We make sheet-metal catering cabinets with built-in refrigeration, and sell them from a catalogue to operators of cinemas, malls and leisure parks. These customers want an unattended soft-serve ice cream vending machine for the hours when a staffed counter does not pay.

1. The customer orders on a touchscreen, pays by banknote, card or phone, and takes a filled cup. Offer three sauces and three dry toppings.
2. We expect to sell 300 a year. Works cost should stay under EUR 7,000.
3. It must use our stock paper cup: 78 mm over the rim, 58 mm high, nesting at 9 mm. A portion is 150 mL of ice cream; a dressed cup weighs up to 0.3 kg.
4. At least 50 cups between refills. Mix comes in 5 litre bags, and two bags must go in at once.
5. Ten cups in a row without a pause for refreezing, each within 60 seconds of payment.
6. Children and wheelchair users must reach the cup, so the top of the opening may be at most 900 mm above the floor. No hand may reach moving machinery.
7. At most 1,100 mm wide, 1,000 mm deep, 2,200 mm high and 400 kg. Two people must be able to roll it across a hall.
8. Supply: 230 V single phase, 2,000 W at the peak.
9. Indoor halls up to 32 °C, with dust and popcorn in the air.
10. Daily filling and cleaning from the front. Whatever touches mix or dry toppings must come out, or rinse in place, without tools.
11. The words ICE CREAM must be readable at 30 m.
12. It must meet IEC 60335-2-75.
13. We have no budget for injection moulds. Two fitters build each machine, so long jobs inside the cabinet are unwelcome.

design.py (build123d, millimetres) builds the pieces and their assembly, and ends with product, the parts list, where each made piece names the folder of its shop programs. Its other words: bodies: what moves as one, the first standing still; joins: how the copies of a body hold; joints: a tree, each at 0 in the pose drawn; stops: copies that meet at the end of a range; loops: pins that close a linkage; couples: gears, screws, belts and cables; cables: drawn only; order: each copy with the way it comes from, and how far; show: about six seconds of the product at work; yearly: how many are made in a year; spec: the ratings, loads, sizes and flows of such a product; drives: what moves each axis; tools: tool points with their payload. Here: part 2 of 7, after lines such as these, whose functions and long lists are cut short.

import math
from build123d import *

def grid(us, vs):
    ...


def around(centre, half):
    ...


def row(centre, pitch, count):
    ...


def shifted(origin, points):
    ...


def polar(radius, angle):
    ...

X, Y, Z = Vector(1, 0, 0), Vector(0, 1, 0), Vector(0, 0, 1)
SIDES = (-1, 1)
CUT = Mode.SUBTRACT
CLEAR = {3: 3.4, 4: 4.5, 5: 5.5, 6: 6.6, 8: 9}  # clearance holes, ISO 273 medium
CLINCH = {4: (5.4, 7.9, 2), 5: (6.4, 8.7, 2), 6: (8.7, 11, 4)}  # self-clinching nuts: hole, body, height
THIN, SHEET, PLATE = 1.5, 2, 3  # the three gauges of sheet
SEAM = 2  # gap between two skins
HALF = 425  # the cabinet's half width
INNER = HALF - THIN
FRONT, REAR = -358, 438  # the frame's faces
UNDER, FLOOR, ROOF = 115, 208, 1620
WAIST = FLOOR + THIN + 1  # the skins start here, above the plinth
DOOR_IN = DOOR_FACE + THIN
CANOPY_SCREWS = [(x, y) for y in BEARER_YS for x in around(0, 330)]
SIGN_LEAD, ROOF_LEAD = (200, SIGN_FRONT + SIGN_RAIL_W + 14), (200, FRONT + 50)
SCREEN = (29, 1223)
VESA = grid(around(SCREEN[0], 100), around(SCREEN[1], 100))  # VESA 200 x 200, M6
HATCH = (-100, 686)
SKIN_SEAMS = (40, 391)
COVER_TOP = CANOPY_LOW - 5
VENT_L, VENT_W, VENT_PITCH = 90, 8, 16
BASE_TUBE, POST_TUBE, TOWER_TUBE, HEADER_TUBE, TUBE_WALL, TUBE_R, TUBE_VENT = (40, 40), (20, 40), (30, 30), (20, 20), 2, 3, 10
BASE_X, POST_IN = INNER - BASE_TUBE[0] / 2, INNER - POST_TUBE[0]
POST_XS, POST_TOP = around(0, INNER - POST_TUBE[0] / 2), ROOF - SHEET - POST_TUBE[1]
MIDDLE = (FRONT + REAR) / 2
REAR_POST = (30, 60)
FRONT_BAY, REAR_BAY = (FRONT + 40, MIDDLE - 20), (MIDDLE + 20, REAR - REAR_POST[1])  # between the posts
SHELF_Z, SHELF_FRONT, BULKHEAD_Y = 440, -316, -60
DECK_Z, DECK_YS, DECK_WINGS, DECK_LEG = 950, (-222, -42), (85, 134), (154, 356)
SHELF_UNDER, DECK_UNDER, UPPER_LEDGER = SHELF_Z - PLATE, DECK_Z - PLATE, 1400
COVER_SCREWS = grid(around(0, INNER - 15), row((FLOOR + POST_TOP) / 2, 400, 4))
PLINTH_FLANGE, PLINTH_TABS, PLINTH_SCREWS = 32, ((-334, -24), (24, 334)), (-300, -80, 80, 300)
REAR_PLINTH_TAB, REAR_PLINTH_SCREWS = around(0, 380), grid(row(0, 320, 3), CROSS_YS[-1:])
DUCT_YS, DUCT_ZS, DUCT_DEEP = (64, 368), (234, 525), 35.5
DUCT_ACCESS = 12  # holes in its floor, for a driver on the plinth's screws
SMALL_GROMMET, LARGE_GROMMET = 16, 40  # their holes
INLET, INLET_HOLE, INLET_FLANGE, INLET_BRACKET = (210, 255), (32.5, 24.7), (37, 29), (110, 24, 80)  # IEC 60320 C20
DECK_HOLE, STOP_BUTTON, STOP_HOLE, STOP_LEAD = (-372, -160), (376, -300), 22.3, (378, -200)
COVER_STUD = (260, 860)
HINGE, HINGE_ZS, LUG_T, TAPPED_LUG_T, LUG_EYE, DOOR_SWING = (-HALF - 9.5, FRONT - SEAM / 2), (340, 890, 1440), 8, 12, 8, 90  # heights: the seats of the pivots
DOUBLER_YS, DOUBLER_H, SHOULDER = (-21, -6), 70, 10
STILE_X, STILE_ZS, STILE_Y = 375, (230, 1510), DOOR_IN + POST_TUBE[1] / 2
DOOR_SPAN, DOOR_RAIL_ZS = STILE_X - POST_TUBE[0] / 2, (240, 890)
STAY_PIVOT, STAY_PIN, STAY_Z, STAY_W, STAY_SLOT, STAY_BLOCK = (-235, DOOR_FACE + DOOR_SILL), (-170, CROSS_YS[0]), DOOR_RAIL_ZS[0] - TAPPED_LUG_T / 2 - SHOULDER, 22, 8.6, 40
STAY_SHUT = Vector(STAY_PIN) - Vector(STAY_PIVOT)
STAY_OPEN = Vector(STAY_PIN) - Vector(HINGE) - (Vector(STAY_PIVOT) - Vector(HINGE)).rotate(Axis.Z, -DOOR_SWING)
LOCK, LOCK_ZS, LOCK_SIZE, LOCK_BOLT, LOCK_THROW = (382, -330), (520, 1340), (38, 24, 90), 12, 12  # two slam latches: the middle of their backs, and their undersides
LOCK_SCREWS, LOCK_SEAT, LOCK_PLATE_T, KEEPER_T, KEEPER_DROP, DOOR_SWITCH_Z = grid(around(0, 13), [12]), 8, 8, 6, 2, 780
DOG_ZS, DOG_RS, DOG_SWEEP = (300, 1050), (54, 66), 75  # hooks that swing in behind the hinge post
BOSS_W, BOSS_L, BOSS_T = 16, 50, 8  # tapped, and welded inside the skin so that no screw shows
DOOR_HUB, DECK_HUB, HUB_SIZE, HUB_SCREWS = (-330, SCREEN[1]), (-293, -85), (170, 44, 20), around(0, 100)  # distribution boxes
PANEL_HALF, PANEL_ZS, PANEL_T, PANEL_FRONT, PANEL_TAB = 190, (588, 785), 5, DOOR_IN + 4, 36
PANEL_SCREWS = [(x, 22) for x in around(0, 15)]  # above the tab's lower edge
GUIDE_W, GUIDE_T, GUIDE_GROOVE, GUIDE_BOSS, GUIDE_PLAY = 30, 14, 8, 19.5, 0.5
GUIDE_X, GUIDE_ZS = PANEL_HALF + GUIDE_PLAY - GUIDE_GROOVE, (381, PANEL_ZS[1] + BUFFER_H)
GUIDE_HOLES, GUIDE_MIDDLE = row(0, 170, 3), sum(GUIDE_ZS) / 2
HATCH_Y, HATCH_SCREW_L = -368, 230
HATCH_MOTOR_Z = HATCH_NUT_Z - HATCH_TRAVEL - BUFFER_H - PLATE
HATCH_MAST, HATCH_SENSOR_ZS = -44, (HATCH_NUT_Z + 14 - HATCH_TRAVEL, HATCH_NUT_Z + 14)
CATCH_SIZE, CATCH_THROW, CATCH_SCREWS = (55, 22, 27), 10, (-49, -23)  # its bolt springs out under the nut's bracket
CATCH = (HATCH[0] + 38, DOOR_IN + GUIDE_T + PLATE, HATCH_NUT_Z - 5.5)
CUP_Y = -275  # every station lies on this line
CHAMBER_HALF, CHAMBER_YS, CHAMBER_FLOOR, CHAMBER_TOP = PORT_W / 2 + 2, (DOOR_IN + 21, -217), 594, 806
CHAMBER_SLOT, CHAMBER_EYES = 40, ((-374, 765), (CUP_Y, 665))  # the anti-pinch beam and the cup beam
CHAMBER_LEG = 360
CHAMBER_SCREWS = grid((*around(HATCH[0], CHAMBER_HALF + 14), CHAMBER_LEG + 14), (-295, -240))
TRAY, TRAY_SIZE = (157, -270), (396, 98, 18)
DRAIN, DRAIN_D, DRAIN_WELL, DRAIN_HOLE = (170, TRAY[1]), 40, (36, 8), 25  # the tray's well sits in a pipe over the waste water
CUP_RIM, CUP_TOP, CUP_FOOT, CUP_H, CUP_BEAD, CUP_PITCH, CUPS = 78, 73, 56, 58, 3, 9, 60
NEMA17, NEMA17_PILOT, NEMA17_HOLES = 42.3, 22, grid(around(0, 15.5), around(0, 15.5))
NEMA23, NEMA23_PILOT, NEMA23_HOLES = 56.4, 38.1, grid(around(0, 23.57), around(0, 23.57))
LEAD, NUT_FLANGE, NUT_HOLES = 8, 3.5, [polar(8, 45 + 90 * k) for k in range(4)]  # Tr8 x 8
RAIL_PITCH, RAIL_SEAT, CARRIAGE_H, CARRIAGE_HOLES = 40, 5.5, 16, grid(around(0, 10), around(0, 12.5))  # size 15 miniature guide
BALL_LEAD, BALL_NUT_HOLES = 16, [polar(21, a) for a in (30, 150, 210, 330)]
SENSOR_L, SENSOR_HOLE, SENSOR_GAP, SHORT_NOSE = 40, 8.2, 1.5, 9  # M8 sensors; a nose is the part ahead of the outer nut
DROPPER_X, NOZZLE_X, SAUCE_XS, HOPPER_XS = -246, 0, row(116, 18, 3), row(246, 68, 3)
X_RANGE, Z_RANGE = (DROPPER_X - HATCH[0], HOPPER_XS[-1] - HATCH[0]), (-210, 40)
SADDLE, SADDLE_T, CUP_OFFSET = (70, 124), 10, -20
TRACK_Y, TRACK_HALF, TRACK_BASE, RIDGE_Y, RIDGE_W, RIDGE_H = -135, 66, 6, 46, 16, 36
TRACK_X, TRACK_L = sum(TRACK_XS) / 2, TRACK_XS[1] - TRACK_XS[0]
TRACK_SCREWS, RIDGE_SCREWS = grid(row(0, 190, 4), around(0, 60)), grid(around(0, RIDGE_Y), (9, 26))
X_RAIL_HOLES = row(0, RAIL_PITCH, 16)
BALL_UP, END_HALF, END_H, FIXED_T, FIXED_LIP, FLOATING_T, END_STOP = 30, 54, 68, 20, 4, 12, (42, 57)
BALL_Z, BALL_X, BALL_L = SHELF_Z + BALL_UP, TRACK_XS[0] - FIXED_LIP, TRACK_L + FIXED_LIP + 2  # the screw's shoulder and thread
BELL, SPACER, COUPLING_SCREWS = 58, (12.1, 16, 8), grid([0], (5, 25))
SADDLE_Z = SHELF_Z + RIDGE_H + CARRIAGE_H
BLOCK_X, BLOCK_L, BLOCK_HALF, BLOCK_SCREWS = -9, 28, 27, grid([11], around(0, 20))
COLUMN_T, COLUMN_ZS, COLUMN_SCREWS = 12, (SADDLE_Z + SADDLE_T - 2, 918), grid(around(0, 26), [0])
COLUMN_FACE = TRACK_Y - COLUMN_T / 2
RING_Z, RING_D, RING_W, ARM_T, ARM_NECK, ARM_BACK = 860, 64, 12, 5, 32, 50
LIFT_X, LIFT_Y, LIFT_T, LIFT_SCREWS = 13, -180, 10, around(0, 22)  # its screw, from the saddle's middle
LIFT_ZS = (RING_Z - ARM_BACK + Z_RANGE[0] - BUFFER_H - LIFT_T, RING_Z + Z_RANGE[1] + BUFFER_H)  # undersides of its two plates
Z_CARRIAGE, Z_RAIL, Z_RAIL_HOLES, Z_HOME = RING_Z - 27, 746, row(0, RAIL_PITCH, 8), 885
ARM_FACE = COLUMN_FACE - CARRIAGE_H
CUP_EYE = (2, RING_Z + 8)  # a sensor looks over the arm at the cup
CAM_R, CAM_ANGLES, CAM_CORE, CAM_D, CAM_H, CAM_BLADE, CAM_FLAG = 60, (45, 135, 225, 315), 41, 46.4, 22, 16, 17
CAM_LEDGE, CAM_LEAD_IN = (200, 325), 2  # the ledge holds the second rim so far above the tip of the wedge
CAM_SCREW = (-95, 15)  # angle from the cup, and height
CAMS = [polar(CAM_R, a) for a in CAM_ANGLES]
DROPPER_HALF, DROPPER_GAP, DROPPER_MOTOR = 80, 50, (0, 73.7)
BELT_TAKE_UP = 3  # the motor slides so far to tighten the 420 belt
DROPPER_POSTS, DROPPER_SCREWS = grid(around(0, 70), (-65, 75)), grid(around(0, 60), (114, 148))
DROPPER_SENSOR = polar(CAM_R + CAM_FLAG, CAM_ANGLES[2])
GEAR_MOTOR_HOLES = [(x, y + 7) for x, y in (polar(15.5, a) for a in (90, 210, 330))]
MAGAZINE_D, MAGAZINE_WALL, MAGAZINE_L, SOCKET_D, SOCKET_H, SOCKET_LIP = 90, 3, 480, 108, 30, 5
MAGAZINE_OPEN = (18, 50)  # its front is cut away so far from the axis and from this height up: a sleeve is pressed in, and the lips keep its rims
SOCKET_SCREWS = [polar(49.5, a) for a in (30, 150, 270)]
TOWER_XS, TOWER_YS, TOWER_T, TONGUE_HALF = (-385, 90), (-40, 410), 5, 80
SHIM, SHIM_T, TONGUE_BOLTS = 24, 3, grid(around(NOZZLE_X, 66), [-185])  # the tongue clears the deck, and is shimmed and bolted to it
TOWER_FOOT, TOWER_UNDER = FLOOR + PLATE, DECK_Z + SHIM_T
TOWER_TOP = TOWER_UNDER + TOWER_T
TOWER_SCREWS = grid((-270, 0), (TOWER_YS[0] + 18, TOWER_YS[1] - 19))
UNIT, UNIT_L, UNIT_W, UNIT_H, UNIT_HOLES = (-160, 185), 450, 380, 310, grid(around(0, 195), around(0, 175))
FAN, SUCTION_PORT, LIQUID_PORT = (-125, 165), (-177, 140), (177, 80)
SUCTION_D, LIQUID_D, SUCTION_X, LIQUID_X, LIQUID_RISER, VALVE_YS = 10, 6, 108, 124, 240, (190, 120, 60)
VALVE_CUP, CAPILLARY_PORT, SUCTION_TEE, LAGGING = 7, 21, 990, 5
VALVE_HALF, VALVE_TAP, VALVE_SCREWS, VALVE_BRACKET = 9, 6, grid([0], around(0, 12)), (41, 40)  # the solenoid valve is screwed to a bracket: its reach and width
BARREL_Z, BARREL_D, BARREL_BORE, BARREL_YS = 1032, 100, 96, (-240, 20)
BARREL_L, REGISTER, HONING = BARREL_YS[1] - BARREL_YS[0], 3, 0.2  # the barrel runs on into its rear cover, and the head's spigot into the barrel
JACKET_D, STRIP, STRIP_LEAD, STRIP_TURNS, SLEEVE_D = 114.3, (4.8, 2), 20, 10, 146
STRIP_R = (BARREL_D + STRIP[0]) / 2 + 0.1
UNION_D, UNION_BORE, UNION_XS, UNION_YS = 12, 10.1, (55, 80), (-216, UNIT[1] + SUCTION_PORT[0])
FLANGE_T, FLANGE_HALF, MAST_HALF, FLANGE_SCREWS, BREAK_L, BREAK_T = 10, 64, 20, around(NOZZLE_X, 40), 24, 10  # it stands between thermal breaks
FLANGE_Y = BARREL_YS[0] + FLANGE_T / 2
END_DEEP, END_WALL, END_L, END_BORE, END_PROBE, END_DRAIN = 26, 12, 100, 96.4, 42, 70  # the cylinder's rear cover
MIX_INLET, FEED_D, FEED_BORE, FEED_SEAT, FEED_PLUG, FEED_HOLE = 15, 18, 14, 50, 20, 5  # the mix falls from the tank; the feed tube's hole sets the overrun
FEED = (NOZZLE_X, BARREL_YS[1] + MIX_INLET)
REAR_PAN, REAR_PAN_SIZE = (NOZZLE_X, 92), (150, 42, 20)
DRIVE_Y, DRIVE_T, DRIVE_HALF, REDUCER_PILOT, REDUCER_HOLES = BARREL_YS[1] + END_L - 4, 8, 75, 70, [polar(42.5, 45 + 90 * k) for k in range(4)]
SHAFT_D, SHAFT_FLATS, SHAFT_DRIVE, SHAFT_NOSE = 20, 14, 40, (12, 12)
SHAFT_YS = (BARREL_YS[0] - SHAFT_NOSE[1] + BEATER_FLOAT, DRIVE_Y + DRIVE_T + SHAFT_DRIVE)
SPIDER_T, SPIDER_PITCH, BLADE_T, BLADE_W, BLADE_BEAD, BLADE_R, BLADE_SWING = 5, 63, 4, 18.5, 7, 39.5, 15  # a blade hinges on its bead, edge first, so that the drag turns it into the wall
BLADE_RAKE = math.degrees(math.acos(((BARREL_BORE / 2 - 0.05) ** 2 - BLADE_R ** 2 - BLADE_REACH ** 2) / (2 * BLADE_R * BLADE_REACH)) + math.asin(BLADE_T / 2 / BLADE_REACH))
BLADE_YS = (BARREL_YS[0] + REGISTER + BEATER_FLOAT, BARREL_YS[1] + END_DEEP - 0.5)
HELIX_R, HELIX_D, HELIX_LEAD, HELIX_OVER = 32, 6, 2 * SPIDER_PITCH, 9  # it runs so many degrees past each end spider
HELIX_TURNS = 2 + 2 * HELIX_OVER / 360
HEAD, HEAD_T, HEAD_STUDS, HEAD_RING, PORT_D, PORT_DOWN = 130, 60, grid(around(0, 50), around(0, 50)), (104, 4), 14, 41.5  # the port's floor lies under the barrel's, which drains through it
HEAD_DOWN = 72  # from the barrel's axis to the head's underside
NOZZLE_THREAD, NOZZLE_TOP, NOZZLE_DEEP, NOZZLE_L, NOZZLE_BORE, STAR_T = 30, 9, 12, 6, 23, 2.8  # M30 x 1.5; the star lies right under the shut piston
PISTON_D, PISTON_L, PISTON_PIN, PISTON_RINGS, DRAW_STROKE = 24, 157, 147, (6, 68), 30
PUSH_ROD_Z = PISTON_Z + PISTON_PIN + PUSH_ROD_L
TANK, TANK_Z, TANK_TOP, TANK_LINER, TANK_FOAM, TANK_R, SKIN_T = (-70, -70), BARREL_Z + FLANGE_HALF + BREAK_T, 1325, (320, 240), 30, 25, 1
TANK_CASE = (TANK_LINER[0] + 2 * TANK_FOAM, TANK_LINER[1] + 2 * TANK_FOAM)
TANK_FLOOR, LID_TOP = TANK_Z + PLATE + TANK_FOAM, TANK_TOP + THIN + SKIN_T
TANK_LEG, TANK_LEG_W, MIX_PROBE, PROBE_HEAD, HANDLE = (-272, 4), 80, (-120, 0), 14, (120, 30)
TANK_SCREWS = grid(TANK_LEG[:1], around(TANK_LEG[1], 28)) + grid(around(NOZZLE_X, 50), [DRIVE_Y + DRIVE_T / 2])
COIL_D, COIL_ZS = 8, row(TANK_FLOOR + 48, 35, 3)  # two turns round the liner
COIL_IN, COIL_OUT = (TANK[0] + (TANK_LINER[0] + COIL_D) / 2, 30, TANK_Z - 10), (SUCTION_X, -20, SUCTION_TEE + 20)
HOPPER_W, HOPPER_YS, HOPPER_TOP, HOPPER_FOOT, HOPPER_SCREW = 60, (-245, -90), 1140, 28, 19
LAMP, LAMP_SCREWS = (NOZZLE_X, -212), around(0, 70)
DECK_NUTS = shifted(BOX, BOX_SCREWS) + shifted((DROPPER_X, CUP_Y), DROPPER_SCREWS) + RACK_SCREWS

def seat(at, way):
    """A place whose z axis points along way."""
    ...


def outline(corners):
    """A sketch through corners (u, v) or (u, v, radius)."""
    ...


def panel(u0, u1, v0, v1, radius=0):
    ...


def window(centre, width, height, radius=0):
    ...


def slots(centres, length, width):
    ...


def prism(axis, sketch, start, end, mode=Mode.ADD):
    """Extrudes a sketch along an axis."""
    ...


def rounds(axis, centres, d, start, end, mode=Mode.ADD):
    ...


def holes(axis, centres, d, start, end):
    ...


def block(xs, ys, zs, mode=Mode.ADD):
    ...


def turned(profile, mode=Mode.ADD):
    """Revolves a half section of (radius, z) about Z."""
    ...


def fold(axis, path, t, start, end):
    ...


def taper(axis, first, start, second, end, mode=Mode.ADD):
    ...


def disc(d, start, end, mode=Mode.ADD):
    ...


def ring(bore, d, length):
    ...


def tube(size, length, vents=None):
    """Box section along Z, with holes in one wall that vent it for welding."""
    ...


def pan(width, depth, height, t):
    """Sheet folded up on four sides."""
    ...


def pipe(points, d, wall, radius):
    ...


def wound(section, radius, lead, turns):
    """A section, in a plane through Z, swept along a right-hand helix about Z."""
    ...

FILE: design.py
def make_rear_post():
    half = (POST_TOP - FLOOR) / 2
    with BuildPart() as post:
        fold("Z", [(0, -REAR_POST[1]), (0, 0), (-REAR_POST[0], 0)], PLATE, -half, half)
        holes("Y", [(x - INNER, z - FLOOR - half) for x, z in COVER_SCREWS if x > 0], CLINCH[5][0], -PLATE, 0)
    return post.part


def make_top_rail():
    return tube(POST_TUBE, REAR - FRONT)


def make_top_cross_rail():
    return tube(POST_TUBE, 2 * POST_IN)


def make_front_ledger():
    return tube(POST_TUBE, FRONT_BAY[1] - FRONT_BAY[0])


def make_rear_ledger():
    return tube(POST_TUBE, REAR_BAY[1] - REAR_BAY[0])


def make_deck_leg():
    return tube(POST_TUBE, DECK_UNDER - FLOOR)


def make_roof():
    with BuildPart() as roof:
        prism("Z", panel(-INNER, INNER, FRONT, REAR, 2), -SHEET, 0)
        holes("Z", CANOPY_SCREWS, CLEAR[6], -SHEET, 0)
        holes("Z", [ROOF_LEAD], SMALL_GROMMET, -SHEET, 0)
    return roof.part


def make_bulkhead():
    with BuildPart() as wall:
        block(around(0, INNER), (0, THIN), (FLOOR, DECK_UNDER))
        for side in SIDES:
            for top in (SHELF_UNDER, DECK_UNDER):  # the ledgers pass here
                block(around(side * INNER, POST_TUBE[0] + 0.5), (0, THIN), (top - POST_TUBE[1] - 0.5, top + 0.5), CUT)
            block(around(side * HALF, PLINTH_FLANGE + 2), (0, THIN), (FLOOR, FLOOR + 4), CUT)
    return wall.part


def make_shelf():
    flange, flat = POST_IN - 4, SHELF_FRONT + 3 * PLATE
    with BuildPart() as shelf:
        fold("X", [(BULKHEAD_Y, 0), (SHELF_FRONT, 0), (SHELF_FRONT, -30)], PLATE, -flange, flange)
        block(around(0, INNER), (flat, BULKHEAD_Y), (-PLATE, 0))
        holes("Z", shifted((TRACK_X, TRACK_Y), TRACK_SCREWS) + CHAMBER_SCREWS, CLINCH[4][0], -PLATE, 0)
        holes("Z", [DRAIN], DRAIN_D + 15, -PLATE, 0)
    return shelf.part


def make_deck():
    (front, rear), (front_wing, rear_wing), post, end = DECK_YS, DECK_WINGS, POST_IN - 0.5, REAR_BAY[1] - 2
    right = [(post, FRONT + 2), (post, FRONT_BAY[0] + 0.5), (INNER, FRONT_BAY[0] + 0.5), (INNER, FRONT_BAY[1] - 0.5), (post, FRONT_BAY[1] - 0.5), (post, REAR_BAY[0] + 0.5), (INNER, REAR_BAY[0] + 0.5), (INNER, end)]
    with BuildPart() as deck:
        prism("Z", outline([(-INNER, rear), (-INNER, front), (front_wing, front, 6), (front_wing, FRONT + 2, 6), *right, (rear_wing, end, 6), (rear_wing, rear, 6)]), -PLATE, 0)
        holes("Z", grid(HOPPER_XS, [CUP_Y]), 50, -PLATE, 0)
        holes("Z", shifted((DROPPER_X, CUP_Y), DROPPER_POSTS[1::2]), CLEAR[6], -PLATE, 0)  # room for the heads of the dropper's screws
        holes("Z", DECK_NUTS, CLINCH[5][0], -PLATE, 0)
        holes("Z", grid(HOPPER_XS, [HOPPER_YS[0] + HOPPER_SCREW]), CLEAR[4], -PLATE, 0)
        holes("Z", grid(SAUCE_XS, [CUP_Y]), CLEAR[6], -PLATE, 0)
        holes("Z", shifted(LAMP, grid(LAMP_SCREWS, [0])) + shifted(DECK_HUB, grid(HUB_SCREWS, [0])), 3, -PLATE, 0)
        holes("Z", TONGUE_BOLTS, CLEAR[8], -PLATE, 0)
        holes("Z", [STOP_BUTTON], STOP_HOLE, -PLATE, 0)
        holes("Z", [STOP_LEAD], SMALL_GROMMET, -PLATE, 0)
        holes("Z", [DECK_HOLE], LARGE_GROMMET, -PLATE, 0)
    return deck.part


def make_duct_half():
    half, off = (DUCT_YS[1] - DUCT_YS[0]) / 2, INNER - DUCT_DEEP / 2 - BASE_X
    screws = [MIDDLE + y - sum(DUCT_YS) / 2 for y in PLINTH_SCREWS]
    with BuildPart() as duct:
        fold("X", [(0, DUCT_ZS[0]), (half, DUCT_ZS[0]), (half, DUCT_ZS[1]), (0, DUCT_ZS[1])], THIN, *around(0, DUCT_DEEP / 2))
        holes("Z", [(math.copysign(off, y), abs(y)) for y in screws if abs(y) < half], DUCT_ACCESS, DUCT_ZS[0], DUCT_ZS[0] + THIN)
    return duct.part


def plinth(half, flange, tabs):
    """A band along y, its face on x = 0, with tabs that lie on the floor."""
    top = FLOOR + THIN
    block((-THIN, 0), around(0, half), (UNDER, top))
    for start, end in tabs:
        block((-THIN, 0), (start - SEAM, end + SEAM), (top - 3 * THIN, top), CUT)  # bend relief
        fold("Y", [(0, top - 20), (0, top), (-flange, top)], THIN, start, end)


def make_side_plinth():
    with BuildPart() as band:
        plinth(REAR - MIDDLE, PLINTH_FLANGE, PLINTH_TABS)
        holes("Z", grid([BASE_X - HALF], PLINTH_SCREWS), CLEAR[5], FLOOR, FLOOR + THIN)
    return band.part


def make_rear_plinth():
    with BuildPart() as band:
        plinth(HALF, 28, [REAR_PLINTH_TAB])
        holes("Z", [(y - REAR - THIN, x) for x, y in REAR_PLINTH_SCREWS], CLEAR[5], FLOOR, FLOOR + THIN)
    return band.part


def make_inlet_bracket():  # it holds the mains inlet inside the cabinet
    (width, deep, high), foot = INLET_BRACKET, FLOOR + THIN
    with BuildPart() as bracket:
        fold("Z", [(width / 2, -deep), (width / 2, 0), (-width / 2, 0), (-width / 2, -deep)], THIN, foot, foot + high)
        prism("Y", window((0, INLET[1]), *INLET_HOLE), -THIN, 0, CUT)
    return bracket.part


def make_rear_cover():
    back, edge = REAR + THIN, SKIN_SEAMS[1] + SEAM / 2
    with BuildPart() as cover:
        fold("Z", [(HALF, edge), (HALF, back), (-HALF, back), (-HALF, edge)], THIN, WAIST, COVER_TOP)
        prism("Y", slots(grid(row(250, VENT_L + 10, 2), row(420, VENT_PITCH, 16) + row(1400, VENT_PITCH, 6)), VENT_L, VENT_W), REAR, back, CUT)
        holes("Y", COVER_SCREWS, CLEAR[5], REAR, back)
        holes("Y", [COVER_STUD], 5, REAR, back)  # its earth stud
        prism("Y", window(INLET, INLET_FLANGE[0] + 3, INLET_FLANGE[1] + 3, 2), REAR, back, CUT)
    return cover.part


# ======================================================================== Inside the door


def make_door_stile():
    return tube(POST_TUBE, STILE_ZS[1] - STILE_ZS[0])


def make_door_rail():
    return tube(HEADER_TUBE, 2 * DOOR_SPAN)


def make_hatch_header():
    return tube(HEADER_TUBE, 2 * (GUIDE_X + GUIDE_W))


def make_screen_strap():
    with BuildPart() as strap:
        block(around(0, DOOR_SPAN), (0, PLATE), (-20, 20))
        holes("Y", [(x, 0) for x, z in VESA if z > SCREEN[1]], CLEAR[6], 0, PLATE)
        holes("Y", [(DOOR_HUB[0], 0)], 3, 0, PLATE)
    return strap.part


def make_frame_lug():
    skin, eye = -HALF - HINGE[0], LUG_EYE
    with BuildPart() as lug:
        prism("Z", outline([(-eye, -eye, eye), (eye, -eye, eye), (eye, 1.5), (skin, 3), (skin, 50), (3, 50, 2), (-eye, 12, 10)]), -TAPPED_LUG_T, 0)
        disc(6, -TAPPED_LUG_T, 0, CUT)
    return lug.part


def make_hinge_doubler():  # spreads the lug's load over the door's skin
    with BuildPart() as doubler:
        prism("X", panel(*DOUBLER_YS, *around(LUG_T / 2, DOUBLER_H / 2), 2), -PLATE, 0)
    return doubler.part


def make_door_lug():
    skin, eye = -HALF - HINGE[0], LUG_EYE
    foot, (front, back) = skin - PLATE, DOUBLER_YS
    with BuildPart() as lug:
        prism("Z", outline([(foot, front), (foot, back + 0.5), (eye, -4), (eye, eye, eye), (-eye, eye, eye), (-eye, -6, 6), (0, front, 3)]), 0, LUG_T)
        disc(10, 0, LUG_T, CUT)
    return lug.part


def make_door_stay():  # the end of its slot stops the open door
    start, end = STAY_SHUT.length - 8, round(STAY_OPEN.length + 4, 2)
    with BuildPart() as stay:
        prism("Z", panel(-STAY_W / 2, end + STAY_W / 2, *around(0, STAY_W / 2), STAY_W / 2), 0, LUG_T)
        prism("Z", slots([((start + end) / 2, 0)], end - start, STAY_SLOT), 0, LUG_T, CUT)
        disc(10, 0, LUG_T, CUT)
    return stay.part


def make_stay_lug():
    rail = DOOR_IN + HEADER_TUBE[1] - STAY_PIVOT[1]
    with BuildPart() as lug:
        prism("Z", outline([(-22, rail), (22, rail), (10, 10, 6), (-10, 10, 6)]), -TAPPED_LUG_T, 0)
        disc(6, -TAPPED_LUG_T, 0, CUT)
    return lug.part


def make_stay_block():
    high = STAY_Z + 1 - FLOOR
    with BuildPart() as part:
        prism("Z", window((0, 0), STAY_BLOCK, STAY_BLOCK), 0, high)
        disc(6, 0, high, CUT)
    return part.part


def make_lock_keeper():  # it lies about the bolt
    stile = STILE_Y + POST_TUBE[1] / 2 - (LOCK[1] - LOCK_SIZE[1] / 2)
    with BuildPart() as keeper:
        prism("Z", outline([(-16, stile), (4, stile), (16, stile + 10, 4), (16, 16, 4), (-16, 16, 4)]), -KEEPER_T, 0)
        prism("Z", window((0, 0), LOCK_BOLT + 4, LOCK_BOLT + 1.6, 0.5), -KEEPER_T, 0, CUT)
    return keeper.part


def make_lock_plate():
    with BuildPart() as plate:
        prism("Y", outline([(-LOCK_SIZE[0] / 2, 0, 3), (POST_IN - LOCK[0], 0), (POST_IN - LOCK[0], LOCK_SIZE[2]), (-LOCK_SIZE[0] / 2, LOCK_SIZE[2], 3)]), 0, LOCK_PLATE_T)
        holes("Y", LOCK_SCREWS, 5, 0, LOCK_PLATE_T)
    return plate.part


def make_dog_hook():  # it lies about the hinge, and keeps the shut door on without its pins
    stile = STILE_Y + POST_TUBE[1] / 2 - HINGE[1]
    with BuildPart() as hook:
        disc(2 * DOG_RS[1], 0, LUG_T)
        disc(2 * DOG_RS[0], 0, LUG_T, CUT)
        prism("Z", outline([(0, 0), (DOG_RS[0] / 2, stile), (2 * DOG_RS[1], stile), polar(2 * DOG_RS[1], DOG_SWEEP)]), 0, LUG_T, Mode.INTERSECT)
    return hook.part


def make_weld_boss():
    with BuildPart() as boss:
        prism("Z", window((0, 0), BOSS_W, BOSS_L, BOSS_W / 2), 0, BOSS_T)
        disc(5, 0, BOSS_T, CUT)
    return boss.part


# ======================================================================== Hatch and pick-up chamber


def make_hatch_panel():
    top = PANEL_ZS[1] - PANEL_ZS[0] + PANEL_TAB
    half = [(30, 0, 4), (30, PANEL_TAB, 6), (PANEL_HALF, PANEL_TAB, 4), (PANEL_HALF, top, 4)]
    with BuildPart() as part:
        prism("Y", outline(half + [(-x, z, r) for x, z, r in half[::-1]]), 0, PANEL_T)
        holes("Y", PANEL_SCREWS, CLEAR[4], 0, PANEL_T)
    return part.part


def make_hatch_guide():
    zs, groove = around(0, (GUIDE_ZS[1] - GUIDE_ZS[0]) / 2), around(PANEL_FRONT + PANEL_T / 2 - DOOR_IN, PANEL_T / 2 + GUIDE_PLAY)
    with BuildPart() as guide:
        block((0, GUIDE_W), (0, GUIDE_T), zs)
        block((0, GUIDE_GROOVE), groove, zs, CUT)
        holes("Y", grid([GUIDE_BOSS], GUIDE_HOLES), CLEAR[5], 0, GUIDE_T)
        for z in GUIDE_HOLES:
            prism("Y", window((GUIDE_BOSS, z), BOSS_W + 1, BOSS_L + 1, (BOSS_W + 1) / 2), 0, BOSS_T, CUT)
    return guide.part


def make_hatch_motor_bracket():
    door = DOOR_IN - HATCH_Y
    with BuildPart() as bracket:
        fold("X", [(24, PLATE), (door, PLATE), (door, -45)], PLATE, -35, 35)
        fold("Y", [(HATCH_MAST, HATCH_SENSOR_ZS[1] + 12 - HATCH_MOTOR_Z), (HATCH_MAST, 0), (-20, 0)], PLATE, -18, 18)
        disc(NEMA17_PILOT + 0.2, 0, PLATE, CUT)
        block((-5, 5), (0, 24), (0, PLATE), CUT)  # the screw comes in here
        holes("Z", NEMA17_HOLES, CLEAR[3], 0, PLATE)
        holes("X", [(0, z - HATCH_MOTOR_Z) for z in HATCH_SENSOR_ZS], SENSOR_HOLE, HATCH_MAST, HATCH_MAST + PLATE)
    return bracket.part


def make_hatch_nut_bracket():  # the flag on its left trips the end sensors
    face, flag = PANEL_FRONT + PANEL_T - HATCH_Y, HATCH_MAST + SHORT_NOSE + SENSOR_GAP
    with BuildPart() as bracket:
        fold("X", [(face, 32), (face, 0), (14, 0)], PLATE, -24, CATCH[0] - HATCH[0] - 2)
        fold("Y", [(flag, 24), (flag, 0), (0, 0)], PLATE, -14, 10)
        disc(10.5, 0, PLATE, CUT)
        holes("Z", NUT_HOLES, 3, 0, PLATE)
        holes("Y", PANEL_SCREWS, CLEAR[4], face, face + PLATE)
    return bracket.part


def make_catch_plate():  # it shares the right guide's two lower screws
    (x, z), screw, (low, top) = CATCH[::2], HATCH[0] + GUIDE_X + GUIDE_BOSS, (GUIDE_MIDDLE + z for z in GUIDE_HOLES[:2])
    with BuildPart() as plate:
        prism("Y", outline([(x, z - 16, 3), (screw - 10, z - 16, 10), (screw - 10, low - 10, 3), (screw + 10, low - 10, 3), (screw + 10, top + 10, 3), (screw - 10, top + 10, 3), (screw - 10, z + 16, 10), (x, z + 16, 3)]), -PLATE, 0)
        holes("Y", grid([screw], (low, top)), CLEAR[5], -PLATE, 0)
        holes("Y", [(x - along, z) for along in CATCH_SCREWS], 3, -PLATE, 0)
    return plate.part


def make_chamber_shell():
    w, (front, back), foot = CHAMBER_HALF, CHAMBER_YS, (SHELF_FRONT + 8, CHAMBER_YS[1] - 10)
    with BuildPart() as shell:
        fold("Z", [(w, front), (w, back), (-w, back), (-w, front)], THIN, SHELF_Z + 4 * THIN, CHAMBER_TOP - THIN)
        block(around(0, w), (front, foot[0]), (SHELF_Z, CHAMBER_FLOOR - 6), CUT)
        fold("Y", [(w - THIN, SHELF_Z + 20), (w - THIN, SHELF_Z), (w + 24, SHELF_Z)], THIN, *foot)
        fold("Y", [(-w - 24, SHELF_Z), (THIN - w, SHELF_Z), (THIN - w, SHELF_Z + 20)], THIN, *foot)
        prism("Y", panel(*around(0, CHAMBER_SLOT / 2), RING_Z + Z_RANGE[0] - 14, CHAMBER_TOP + 10, 6), back - THIN, back, CUT)
        holes("X", CHAMBER_EYES, SENSOR_HOLE, -w, w)
        holes("Z", [(x - HATCH[0], y) for x, y in CHAMBER_SCREWS], CLEAR[4], SHELF_Z, SHELF_Z + THIN)
    return shell.part


def make_chamber_floor():
    with BuildPart() as floor:
        prism("Z", panel(*around(0, CHAMBER_HALF - THIN), CHAMBER_YS[0], CHAMBER_YS[1] - THIN, 2), -THIN, 0)
        prism("Z", slots(grid([0], row(CUP_Y, 14, 5)), 110, 5), -THIN, 0, CUT)  # drains into the waste bin
    return floor.part


def make_chamber_roof():
    under, leg, (front, back) = CHAMBER_TOP - THIN, CHAMBER_LEG - THIN, CHAMBER_YS
    with BuildPart() as roof:
        fold("Y", [(HATCH[0], under), (leg, under), (leg, SHELF_Z), (CHAMBER_LEG + 24, SHELF_Z)], THIN, SHELF_FRONT - 6, back)
        block(around(HATCH[0], CHAMBER_HALF), CHAMBER_YS, (under, CHAMBER_TOP))
        holes("Z", [(HATCH[0], CUP_Y)], RING_D + 2 * RING_W + 14, under, CHAMBER_TOP)
        holes("Z", [DRAIN], DRAIN_D - 2 * THIN, under, CHAMBER_TOP)
        block(around(HATCH[0], CHAMBER_SLOT / 2), (CUP_Y, back), (under, CHAMBER_TOP), CUT)
        holes("Z", CHAMBER_SCREWS, CLEAR[4], SHELF_Z, SHELF_Z + THIN)
    return roof.part


def dish(size, inset, lean):
    """The room of a tray that stands on z = 0, inset from its outside."""
    length, width, height = size
    with BuildPart() as body:
        taper("Z", window((0, 0), length - 2 * lean - 2 * inset, width - 2 * lean - 2 * inset, 14 - inset), inset, window((0, 0), length - 2 * inset, width - 2 * inset, 14 + lean - inset), height)
        fillet(body.faces().sort_by(Axis.Z)[0].edges(), 6 - inset)
    return body.part


def tray_well(inset):
    """The room of the tray's well, inset from its outside."""
    r, deep = DRAIN_WELL[0] / 2 - inset, DRAIN_WELL[1]
    with BuildPart() as well:
        turned([(0, inset - deep), (r - 1, inset - deep, 2.5 - inset), (r, inset), (0, inset)])
    return Pos(DRAIN[0] - TRAY[0], 0) * well.part


def make_drip_tray():
    with BuildPart() as tray:
        add([dish(TRAY_SIZE, 0, 3), tray_well(0)])
        add([dish(TRAY_SIZE, THIN, 3), tray_well(THIN)], mode=CUT)
        holes("Z", [(DRAIN[0] - TRAY[0], 0)], DRAIN_HOLE, -DRAIN_WELL[1], 0)
    return tray.part


def make_drain_pipe():
    return ring(DRAIN_D - 2 * THIN, DRAIN_D, CHAMBER_TOP - THIN - SHELF_Z - 4.5)


# ======================================================================== Carrier


def track_section():
    inner, outer = around(RIDGE_Y, RIDGE_W / 2)
    half = [(TRACK_HALF, 0), (TRACK_HALF, TRACK_BASE), (outer, TRACK_BASE), (outer, RIDGE_H), (inner, RIDGE_H), (inner, TRACK_BASE)]
    return half + [(-y, z) for y, z in half[::-1]]


def make_track():
    end = TRACK_L / 2
    with BuildPart() as track:
        prism("X", outline(track_section()), -end, end)
        holes("Z", grid(X_RAIL_HOLES, around(0, RIDGE_Y)), 3, RIDGE_H - 9, RIDGE_H)
        holes("Z", TRACK_SCREWS, CLEAR[4], 0, TRACK_BASE)
        for side in SIDES:
            holes("X", RIDGE_SCREWS, 5, *sorted((side * end, side * (end - 14))))
    return track.part


def seat_bore(d, face, depth, lead_in=0.5):
    """A bore down from a face, with its lead-in."""
    turned([(0, face), (d / 2 + lead_in, face), (d / 2, face - lead_in), (d / 2, face - depth), (0, face - depth)], CUT)


def end_plate(t):
    """It lies about the ball screw's axis, its outer face up."""
    prism("Z", panel(*around(0, END_HALF), -BALL_UP, END_H - BALL_UP, 3), 0, t)
    holes("Z", shifted((0, -BALL_UP), RIDGE_SCREWS), CLEAR[5], 0, t)


def make_fixed_plate():
    with BuildPart() as plate:
        end_plate(FIXED_T)
        seat_bore(28, FIXED_T, FIXED_T - FIXED_LIP)  # two 6001 bearings
        disc(23, 0, FIXED_LIP, CUT)
        holes("Z", NEMA23_HOLES, CLEAR[4], 0, FIXED_T)
        holes("Z", NEMA23_HOLES, 8, 0, 5)
        holes("Z", [(-END_STOP[0], END_STOP[1] - BALL_UP)], 8, 0, FIXED_T)  # M8 x 1 for the home sensor
    return plate.part


def make_floating_plate():
    with BuildPart() as plate:
        end_plate(FLOATING_T)
        seat_bore(26, FLOATING_T, FLOATING_T)  # a 6000 bearing
    return plate.part


def make_motor_bell():
    with BuildPart() as bell:
        prism("Z", window((0, 0), BELL, BELL), 0, BELL)
        seat_bore(NEMA23_PILOT + 0.05, BELL, BELL - 4)  # NEMA 23
        disc(24, 0, 4, CUT)  # its lip holds the bearings
        holes("Z", NEMA23_HOLES, 4, 0, 14)
        holes("Z", NEMA23_HOLES, 4, BELL - 14, BELL)
        holes("Y", [(0, 36)], 25, 0, BELL / 2)  # reaches the coupling's screws
    return bell.part


def make_bearing_spacer():
    return ring(*SPACER)


def make_nut_block():
    top = SADDLE_Z - BALL_Z
    with BuildPart() as part:
        prism("Z", panel(*around(0, BLOCK_HALF), -20, top), -BLOCK_L, 0)
        seat_bore(32, 0, BLOCK_L)
        holes("Z", BALL_NUT_HOLES, 4, -12, 0)
        holes("Y", [(y, BLOCK_X - x) for x, y in BLOCK_SCREWS], 5, top - 14, top)
    return part.part


def make_saddle():
    with BuildPart() as saddle:
        prism("Z", window((0, 0), *SADDLE, 3), 0, SADDLE_T)
        block(around(0, SADDLE[0] / 2), around(0, COLUMN_T / 2 + 0.05), (COLUMN_ZS[0] - SADDLE_Z, SADDLE_T), CUT)  # locates the column
        holes("Z", [hole for y in around(0, RIDGE_Y) for hole in shifted((0, y), CARRIAGE_HOLES)], CLEAR[3], 0, SADDLE_T)
        holes("Z", BLOCK_SCREWS + COLUMN_SCREWS, CLEAR[5], 0, SADDLE_T)
    return saddle.part

def make_column():
    low, ys = COLUMN_ZS[0], around(0, COLUMN_T / 2)
    with BuildPart() as column:
        block(around(0, SADDLE[0] / 2), ys, (0, COLUMN_ZS[1] - low))
        holes("Z", COLUMN_SCREWS, 5, 0, 16)
        holes("Y", [(CUP_OFFSET, Z_RAIL + z - low) for z in Z_RAIL_HOLES], 3, *ys)
        holes("Y", grid(LIFT_SCREWS, [z + LIFT_T / 2 - low for z in LIFT_ZS]), CLEAR[4], *ys)
        holes("Y", [(LIFT_X, Z_HOME - low), (CUP_EYE[0], CUP_EYE[1] - low)], 8, *ys)  # M8 x 1 for the home sensor and the cup sensor
    return column.part


def make_lift_plate():  # its bore takes the NEMA 17 pilot below, and above a 608 bearing in retaining compound
    back, half = COLUMN_FACE - LIFT_Y, SADDLE[0] / 2
    with BuildPart() as plate:
        prism("Z", outline([(-half - LIFT_X, back), (-half - LIFT_X, -23, 6), (half - LIFT_X, -23, 6), (half - LIFT_X, back)]), 0, LIFT_T)
        seat_bore(NEMA17_PILOT + 0.05, LIFT_T, LIFT_T)
        holes("Z", NEMA17_HOLES, CLEAR[3], 0, LIFT_T)
        holes("Y", [(x - LIFT_X, LIFT_T / 2) for x in LIFT_SCREWS], 4, back - 12, back)
    return plate.part


def make_cup_arm():
    back, nut, xs = ARM_FACE - CUP_Y, (LIFT_X - CUP_OFFSET, LIFT_Y - CUP_Y), (-18, 48)
    neck, shoulder = ARM_NECK / 2, nut[1] - 16
    with BuildPart() as arm:
        fold("X", [(back, -ARM_BACK), (back, 0), (shoulder + 8, 0)], ARM_T, *xs)
        prism("Z", outline([(-neck, 0), (neck, 0), (neck, shoulder, 10), (xs[1], shoulder, 6), (xs[1], shoulder + 8), (xs[0], shoulder + 8), (-neck, shoulder - 8)]), -ARM_T, 0)
        disc(RING_D + 2 * RING_W, -ARM_T, 0)
        disc(RING_D, -ARM_T, 0, CUT)
        holes("Z", [nut], 10.5, -ARM_T, 0)
        holes("Z", shifted(nut, NUT_HOLES), 3, -ARM_T, 0)
        holes("Y", [(x, Z_CARRIAGE - RING_Z + z) for z, x in CARRIAGE_HOLES], CLEAR[3], back - ARM_T, back)
    return arm.part


# ======================================================================== Cup dropper


def dropper_plate(back):
    prism("Z", panel(*around(0, DROPPER_HALF), -75, back, 8), 0, PLATE)
    disc(MAGAZINE_D - 2 * MAGAZINE_WALL, 0, PLATE, CUT)
    holes("Z", CAMS, 10, 0, PLATE)


def make_dropper_base():
    with BuildPart() as base:
        dropper_plate(160)
        holes("Z", DROPPER_POSTS, CLEAR[3], 0, PLATE)
        holes("Z", DROPPER_SCREWS, CLEAR[5], 0, PLATE)
    return base.part


def make_dropper_top():
    with BuildPart() as top:
        dropper_plate(106)
        holes("Z", DROPPER_POSTS + SOCKET_SCREWS, CLEAR[3], 0, PLATE)
        for at, d in [(DROPPER_MOTOR, 12.5), *grid(shifted(DROPPER_MOTOR, GEAR_MOTOR_HOLES), [CLEAR[3]])]:
            prism("Z", window(at, d, d + BELT_TAKE_UP, d / 2), 0, PLATE, CUT)
        holes("Z", [DROPPER_SENSOR], SENSOR_HOLE, 0, PLATE)
    return top.part


def make_scroll_cam():
    """The cups stand at +x, on the blade. As it turns they fall to the ledge, and the blade's wedge pushes the lowest off."""
    ledge = CAM_BLADE - CUP_PITCH + CAM_LEAD_IN
    with BuildPart() as cam:
        add(Pos(0, 0, 2.8) * Rot(0, 0, -40) * wound(panel(-2, CAM_D / 2 - CAM_CORE / 2, 0, CAM_BLADE), CAM_CORE / 2, 17, 0.7))
        disc(2 * CAM_D, CAM_BLADE, 2 * CAM_H, CUT)
        revolve(Rot(0, 0, CAM_LEDGE[0]) * (Plane.XZ * panel(CAM_CORE / 2 - 1, CAM_D / 2 - 0.1, ledge - 3, ledge)), Axis.Z, CAM_LEDGE[1] - CAM_LEDGE[0])
        disc(CAM_CORE, 0, CAM_H)
        disc(8.1, 0, CAM_H, CUT)
        holes("Z", [(-CAM_FLAG, 0)], 4, CAM_H - 9, CAM_H)  # this hole and the set screw's take heat-set inserts
        with Locations(seat((*polar(CAM_CORE / 2, CAM_SCREW[0]), CAM_SCREW[1]), (*polar(1, CAM_SCREW[0]), 0))):
            Cylinder(2.5, CAM_CORE / 2, align=(Align.CENTER, Align.CENTER, Align.MAX), mode=CUT)
    return cam.part


def make_magazine_socket():
    lip, bore, r = MAGAZINE_D / 2 - MAGAZINE_WALL, MAGAZINE_D / 2 + 0.2, SOCKET_D / 2
    with BuildPart() as socket:
        turned([(lip, 0), (r, 0), (r, SOCKET_H - 1), (r - 1, SOCKET_H), (bore + 1, SOCKET_H), (bore, SOCKET_H - 1), (bore, SOCKET_LIP), (lip, SOCKET_LIP)])
        holes("Z", SOCKET_SCREWS, 3, 0, 11)
    return socket.part


def make_magazine():
    with BuildPart() as magazine:
        add(ring(MAGAZINE_D - 2 * MAGAZINE_WALL, MAGAZINE_D, MAGAZINE_L))
        block(around(0, MAGAZINE_D), (-MAGAZINE_D, -MAGAZINE_OPEN[0]), (MAGAZINE_OPEN[1], MAGAZINE_L), CUT)
    return magazine.part


# ======================================================================== Freezer


def make_tower_base():
    with BuildPart() as base:
        prism("Z", panel(*TOWER_XS, *TOWER_YS, 3), 0, PLATE)
        holes("Z", TOWER_SCREWS, CLEAR[6], 0, PLATE)
        holes("Z", shifted(UNIT, UNIT_HOLES), 8, 0, PLATE)
    return base.part


def make_tower_leg():
    return tube(TOWER_TUBE, TOWER_UNDER - TOWER_TUBE[1] - TOWER_FOOT)


def make_tower_beam():
    return tube(TOWER_TUBE, TOWER_XS[1] - TOWER_XS[0])


def make_tower_tie():
    return tube(TOWER_TUBE, TOWER_YS[1] - TOWER_YS[0] - 2 * TOWER_TUBE[0])


def make_tower_top():
    (left, right), (front, rear), tip = TOWER_XS, TOWER_YS, BARREL_YS[0] - 6
    with BuildPart() as top:
        prism("Z", outline([(left, front, 3), (-TONGUE_HALF, front, 20), (-TONGUE_HALF, tip, 6), (TONGUE_HALF, tip, 6), (TONGUE_HALF, front - 20), (right, front), (right, rear, 3), (left, rear, 3)]), 0, TOWER_T)
        holes("Z", TONGUE_BOLTS, 6, 0, TOWER_T)
        with Locations(*[seat((x, FLANGE_Y, 0), -Z) for x in FLANGE_SCREWS]):
            CounterSinkHole(CLEAR[6] / 2, 6.75, counter_sink_angle=90)
    return top.part


def make_drive_plate():
    top = TANK_Z - BARREL_Z
    with BuildPart() as plate:
        block(around(0, DRIVE_HALF), (0, DRIVE_T), (TOWER_TOP - BARREL_Z, top))
        holes("Y", [(0, 0)], REDUCER_PILOT + 0.2, 0, DRIVE_T)
        holes("Y", REDUCER_HOLES, CLEAR[8], 0, DRIVE_T)
        holes("Z", [(x, DRIVE_T / 2) for x, y in TANK_SCREWS[2:]], 5, top - 14, top)
    return plate.part


def make_tank_leg():
    top = TANK_Z - TOWER_TOP
    with BuildPart() as leg:
        block(around(0, DRIVE_T / 2), around(0, TANK_LEG_W / 2), (0, top))
        holes("Z", [(0, y - TANK_LEG[1]) for x, y in TANK_SCREWS[:2]], 5, top - 14, top)
    return leg.part


def make_valve_bracket():
    reach, width = VALVE_BRACKET
    with BuildPart() as bracket:
        fold("Y", [(VALVE_HALF, 0), (-reach, 0), (-reach, TOWER_TOP - BARREL_Z + VALVE_HALF)], PLATE, *around(0, width / 2))
        holes("Z", VALVE_SCREWS, CLEAR[4], -PLATE, 0)
    return bracket.part


def make_thermal_break():
    with BuildPart() as pad:
        prism("Z", window((0, 0), BREAK_L, FLANGE_T), 0, BREAK_T)
        disc(CLEAR[6], 0, BREAK_T, CUT)
    return pad.part


def make_rear_drip_pan():  # it takes what passes the beater's seal, and the dew of the cover's neck
    with BuildPart() as tray:
        add(dish(REAR_PAN_SIZE, 0, 3))
        add(dish(REAR_PAN_SIZE, THIN, 3), mode=CUT)
    return tray.part


def make_barrel():
    return ring(BARREL_BORE, BARREL_D, BARREL_L + REGISTER)


def make_barrel_strip():  # it leads the refrigerant round the barrel, which has no groove for it
    return wound(window((0, 0), *STRIP), STRIP_R, STRIP_LEAD, STRIP_TURNS)


def make_jacket():
    with BuildPart() as jacket:
        add(ring(JACKET_D - 2 * TUBE_WALL, JACKET_D, BARREL_L - FLANGE_T))
        holes("X", [(0, y - BARREL_YS[0] - FLANGE_T) for y in UNION_YS], UNION_D, 0, JACKET_D)
    return jacket.part


def make_union():
    return ring(UNION_BORE, UNION_D, UNION_XS[1] - UNION_XS[0])


def make_barrel_flange():  # its mast carries the push rod, and its shoulders the tank
    edge, mast = FLANGE_HALF, PUSH_ROD_Z - BARREL_Z
    half = [(edge, -edge, 6), (edge, edge, 6), (MAST_HALF, edge, 6), (MAST_HALF, mast + 20, 6)]
    with BuildPart() as flange:
        prism("Y", outline(half + [(-c[0], *c[1:]) for c in half[::-1]]), 0, FLANGE_T)
        holes("Y", [(0, 0)], BARREL_D + 0.2, 0, FLANGE_T)
        holes("Y", HEAD_STUDS, 8, 0, FLANGE_T)
        for side in SIDES:
            holes("Z", grid(FLANGE_SCREWS, [FLANGE_T / 2]), 6, *sorted((side * edge, side * (edge - 16))))
    return flange.part


def barrel_end_profile():  # with the seat of a 20 x 23 bush, the face that the seal runs on, and the barrel's register
    r, neck, wall, register = JACKET_D / 2, REDUCER_PILOT / 2, END_DEEP + END_WALL, BARREL_D / 2 + 0.05
    return [(register, 0), (r, 0), (r, wall - 1), (r - 1, wall), (neck, wall), (neck, END_L - 1), (neck - 1, END_L), (12, END_L), (11.5, END_L - 0.5), (11.5, END_DEEP + 1), (12.5, END_DEEP),
            (END_BORE / 2, END_DEEP), (END_BORE / 2, REGISTER), (register, REGISTER)]


def make_barrel_end():
    with BuildPart() as end:
        turned(barrel_end_profile())
        holes("Y", [(0, MIX_INLET)], FEED_BORE, -JACKET_D / 2, 0)
        holes("Y", [(0, MIX_INLET)], FEED_D, -JACKET_D / 2, -FEED_SEAT)
        holes("Y", [(0, END_DRAIN)], 8, 0, REDUCER_PILOT / 2)  # drains what passes the seal
        holes("Z", [(END_PROBE, 0)], 6, END_DEEP, END_DEEP + END_WALL)  # M6 for the thermistor, whose tip lies flush in the mix
    return end.part


def make_feed_pipe():
    return ring(FEED_BORE, FEED_D, TANK_FLOOR + THIN - BARREL_Z - FEED_SEAT)


def feed_tube_profile():
    plug, top = FEED_BORE / 2 - 0.05, TANK_TOP - TANK_FLOOR - 10
    return [(5.5, -FEED_PLUG), (plug - 0.5, -FEED_PLUG), (plug, 1 - FEED_PLUG), (plug, 0), (8, 0), (8, top), (5.5, top)]


def make_feed_tube():  # air comes down it and mix through its hole; pulled out, it lets the tank drain through the barrel
    with BuildPart() as feed:
        turned(feed_tube_profile())
        holes("X", [(0, FEED_HOLE / 2 + 1)], FEED_HOLE, -8, 0)
    return feed.part


def beater_shaft_profile():
    length, r, nose = SHAFT_YS[1] - SHAFT_YS[0], SHAFT_D / 2 - 0.02, SHAFT_NOSE[0] / 2 - 0.1
    shoulder = BLADE_YS[0] - SHAFT_YS[0]
    return [(0, 0), (nose - 1, 0), (nose, 1), (nose, shoulder), (r - 0.5, shoulder), (r, shoulder + 0.5), (r, length - 3), (r - 1.2, length), (0, length)]


def make_beater_shaft():
    length, r = SHAFT_YS[1] - SHAFT_YS[0], SHAFT_D / 2
    with BuildPart() as shaft:
        turned(beater_shaft_profile())
        for side in SIDES:
            block(around(0, r), sorted((side * SHAFT_FLATS / 2, side * r)), (length - SHAFT_DRIVE, length), CUT)
    return shaft.part


BLADE_SEATS = [Rot(0, 0, turn) * Pos(BLADE_R, 0) * Rot(0, 0, BLADE_RAKE) for turn in (0, 180)]


def make_spider():
    eye, leaf = BLADE_BEAD / 2 + 3, BLADE_T / 2 + 0.5
    mouth = outline([(0, -leaf), (14, -leaf - 1), (14, leaf + 14 * math.tan(math.radians(BLADE_SWING))), (0, leaf)])
    with BuildPart() as spider:
        disc(2 * HELIX_R - HELIX_D, 0, SPIDER_T)  # lobes that carry the helix
        block(around(0, 8), around(0, HELIX_R), (0, SPIDER_T), Mode.INTERSECT)
        prism("Z", outline([(0, 20, 40), (-BLADE_R, eye), (-BLADE_R, -eye), (0, -20, 40), (BLADE_R, -eye), (BLADE_R, eye)]), 0, SPIDER_T)
        rounds("Z", grid(around(0, BLADE_R), [0]), 2 * eye, 0, SPIDER_T)
        holes("Z", grid(around(0, BLADE_R), [0]), BLADE_BEAD + 0.3, 0, SPIDER_T)  # keyholes for the blades' beads
        for place in BLADE_SEATS:
            prism("Z", place * mouth, 0, SPIDER_T, CUT)
        disc(SHAFT_D + 0.1, 0, SPIDER_T, CUT)
    return spider.part


def make_beater_helix():
    with BuildSketch() as section:
        Circle(HELIX_D / 2)
    return wound(section.sketch, HELIX_R, HELIX_LEAD, HELIX_TURNS)


def make_scraper_blade():
    t, length = BLADE_T / 2, BLADE_YS[1] - BLADE_YS[0]
    with BuildPart() as blade:
        prism("Z", outline([(0, -t), (BLADE_W, -t), (BLADE_W, 0.6 - t), (BLADE_W - 7, t), (0, t)]), 0, length)
        disc(BLADE_BEAD, 0, length)
    return blade.part


def make_head():
    bore, low, (ring_bore, cord) = CUP_Y - BARREL_YS[0], -HEAD_DOWN, HEAD_RING
    with BuildPart() as head:
        prism("Y", panel(*around(0, HEAD / 2), low, HEAD / 2, 12), -HEAD_T, 0)
        holes("Y", HEAD_STUDS, CLEAR[8], -HEAD_T, 0)
        with BuildPart() as spigot:  # centres it in the barrel
            rounds("Y", [(0, 0)], BARREL_BORE - 0.2, 0, REGISTER)
            chamfer(spigot.faces().sort_by(Axis.Y)[-1].edges(), 0.8)
        with Locations(seat((0, 0, 0), -Y)):
            add(ring(ring_bore, ring_bore + 10, 0.8 * cord), mode=CUT)  # O-ring groove
        holes("Y", [(0, 0)], SHAFT_NOSE[0], -SHAFT_NOSE[1] - 0.5, REGISTER)  # the beater's nose runs here
        holes("Y", [(0, -PORT_DOWN)], PORT_D, bore, REGISTER)  # the piston's lower ring crosses this port; its edge, to be rounded by hand, is drawn sharp
        holes("Z", [(0, bore)], PISTON_D, low, HEAD / 2)
        holes("Z", [(0, bore)], NOZZLE_THREAD, low, low + NOZZLE_DEEP)
        with Locations(Pos(0, bore, HEAD / 2)):
            CounterSinkHole(PISTON_D / 2, PISTON_D / 2 + 1.5, 2, 90)  # leads the piston's rings in
    return head.part


def make_piston():
    r = PISTON_D / 2 - 0.05
    with BuildPart() as piston:
        turned([(0, 0), (r - 1, 0), (r, 1), (r, PISTON_L - 1), (r - 1, PISTON_L), (0, PISTON_L)])
        with Locations(*[(0, 0, z - 1.575) for z in PISTON_RINGS]):
            add(ring(19.8, PISTON_D, 3.15), mode=CUT)  # for 19.5 x 2.5 O-rings
        block((-4, 4), (-r, r), (PISTON_PIN - 10, PISTON_L), CUT)
        holes("X", [(0, PISTON_PIN)], 6.1, -r, r)
    return piston.part


def make_nozzle():
    thread, top, tip, floor = NOZZLE_THREAD / 2, NOZZLE_TOP, -NOZZLE_L, NOZZLE_TOP + STAR_T
    with BuildPart() as nozzle:
        turned([(NOZZLE_BORE / 2, tip), (18, tip), (19, tip + 1), (19, 0), (thread - 1.2, 0), (thread - 1.2, 2), (thread, 2), (thread, top - 2), (thread - 1, top - 1), (thread - 1, floor), (0, floor), (0, top), (NOZZLE_BORE / 2, top)])
        with BuildSketch(Plane.XY.offset(top)):  # the star
            Circle(4.5)
            with PolarLocations(0, 3, angular_range=180):
                SlotOverall(19, 3)
        extrude(amount=STAR_T, mode=CUT)
    return nozzle.part


def make_mast_cheek():
    back = BARREL_YS[0] - CUP_Y
    with BuildPart() as cheek:
        prism("X", outline([(back, -14), (back, 18), (-10, 10, 8), (-10, -10, 8)]), *around(0, PLATE / 2))
        holes("X", [(0, 0)], 6.4, *around(0, PLATE / 2))
    return cheek.part


UNIT_END = UNIT[0] + UNIT_L / 2
LINE_END = UNION_XS[1] - 8
COIL_XS, COIL_YS = (around(middle, (size + COIL_D) / 2) for middle, size in zip(TANK, TANK_LINER))
COIL_TURNS = [(COIL_XS[i], COIL_YS[j], COIL_ZS[turn + rise]) for turn in (0, 1) for i, j, rise in ((1, 0, 0), (0, 0, 0), (0, 1, 0), (1, 1, 1))]
LINES = {  # corners, diameter, wall, bend radius
    "suction": ([(LINE_END, UNION_YS[1], BARREL_Z), (SUCTION_X, UNION_YS[1], BARREL_Z), (SUCTION_X, UNION_YS[1], TOWER_FOOT + SUCTION_PORT[1]), (UNIT_END, UNION_YS[1], TOWER_FOOT + SUCTION_PORT[1])], SUCTION_D, 0.8, 20),
    "liquid": ([*[(x, y, TOWER_FOOT + LIQUID_PORT[1]) for x, y in ((UNIT_END, UNIT[1] + LIQUID_PORT[0]), (LIQUID_X, UNIT[1] + LIQUID_PORT[0]), (LIQUID_X, LIQUID_RISER))],
                (LIQUID_X, LIQUID_RISER, BARREL_Z), (LIQUID_X, VALVE_YS[0] - VALVE_CUP, BARREL_Z)], LIQUID_D, 0.8, 20),
    "injection": ([(LIQUID_X, VALVE_YS[2] + VALVE_CUP, BARREL_Z), (LIQUID_X, UNION_YS[0], BARREL_Z), (LINE_END, UNION_YS[0], BARREL_Z)], SUCTION_D, 0.8, 20),
    "coil": ([COIL_IN, (*COIL_IN[:2], COIL_ZS[0]), *COIL_TURNS[:-1], (COIL_OUT[0], *COIL_TURNS[-1][1:]), (*COIL_OUT[:2], COIL_ZS[2]), COIL_OUT], COIL_D, 0.8, 25),
}


def make_suction_line():
    with BuildPart() as line:
        add(pipe(*LINES["suction"]))
        holes("Y", [(SUCTION_X, SUCTION_TEE)], LIQUID_D, UNION_YS[1] - SUCTION_D, UNION_YS[1])  # the tank's return is brazed in here
    return line.part


def make_liquid_line():
    return pipe(*LINES["liquid"])


def make_injection_line():
    return pipe(*LINES["injection"])


def make_tank_coil():
    return pipe(*LINES["coil"])


def make_tank_base():  # its tabs lie on the barrel's flange, the drive plate and the leg
    (left, right), (front, rear) = (around(middle, size / 2 + 2) for middle, size in zip(TANK, TANK_CASE))
    with BuildPart() as base:
        prism("Z", panel(left, right, front, rear, 2), 0, PLATE)
        prism("Z", panel(TANK_LEG[0] - 10, left + 10, *around(TANK_LEG[1], TANK_LEG_W / 2), 4), 0, PLATE)
        prism("Z", panel(*around(NOZZLE_X, 62), rear - 10, DRIVE_Y + DRIVE_T + 2, 4), 0, PLATE)
        for x in FLANGE_SCREWS:
            prism("Z", panel(*around(x, BREAK_L / 2), BARREL_YS[0] - 2, front + 10, 4), 0, PLATE)
        holes("Z", TANK_SCREWS, CLEAR[5], 0, PLATE)
        holes("Z", grid(FLANGE_SCREWS, [FLANGE_Y]), CLEAR[6], 0, PLATE)
        holes("Z", [FEED], FEED_D + 6, 0, PLATE)
        holes("Z", [MIX_PROBE, COIL_IN[:2], COIL_OUT[:2]], 14, 0, PLATE)
    return base.part


def tank_half(size, radius, low):
    x, y = size[0] / 2, size[1] / 2
    fold("Z", [(0, -y), (x, -y, radius), (x, y, radius), (0, y)], SKIN_T, low, TANK_TOP)


def make_tank_case():
    with BuildPart() as case:
        tank_half(TANK_CASE, SKIN_T, TANK_Z + PLATE)
        holes("X", [(0, TANK_TOP - 10)], 10, 0, TANK_CASE[0])  # the foam goes in here, under the lid's skirt
    return case.part


def make_tank_liner():
    with BuildPart() as liner:
        tank_half(TANK_LINER, TANK_R - SKIN_T, TANK_FLOOR + THIN)
    return liner.part


def make_tank_bottom():
    with BuildPart() as bottom:
        prism("Z", window(TANK, *TANK_LINER, TANK_R), 0, THIN)
        holes("Z", [FEED], FEED_D + 0.4, 0, THIN)
        holes("Z", [MIX_PROBE], 12.2, 0, THIN)
    return bottom.part


def make_tank_collar():
    with BuildPart() as collar:
        prism("Z", window((0, 0), *TANK_CASE, 2 * SKIN_T), 0, THIN)
        prism("Z", window((0, 0), TANK_LINER[0] - 2 * SKIN_T, TANK_LINER[1] - 2 * SKIN_T, TANK_R - SKIN_T), 0, THIN, CUT)
    return collar.part


def make_tank_lid():
    with BuildPart() as lid:
        pan(TANK_CASE[0] + 4 * SKIN_T, TANK_CASE[1] + 4 * SKIN_T, 16, SKIN_T)
    return lid.part


HANDLE_BOW = ([(-HANDLE[0] / 2, 0, 0), (-HANDLE[0] / 2, 0, HANDLE[1]), (HANDLE[0] / 2, 0, HANDLE[1]), (HANDLE[0] / 2, 0, 0)], 6, 0, 12)


def make_lid_handle():
    return pipe(*HANDLE_BOW)
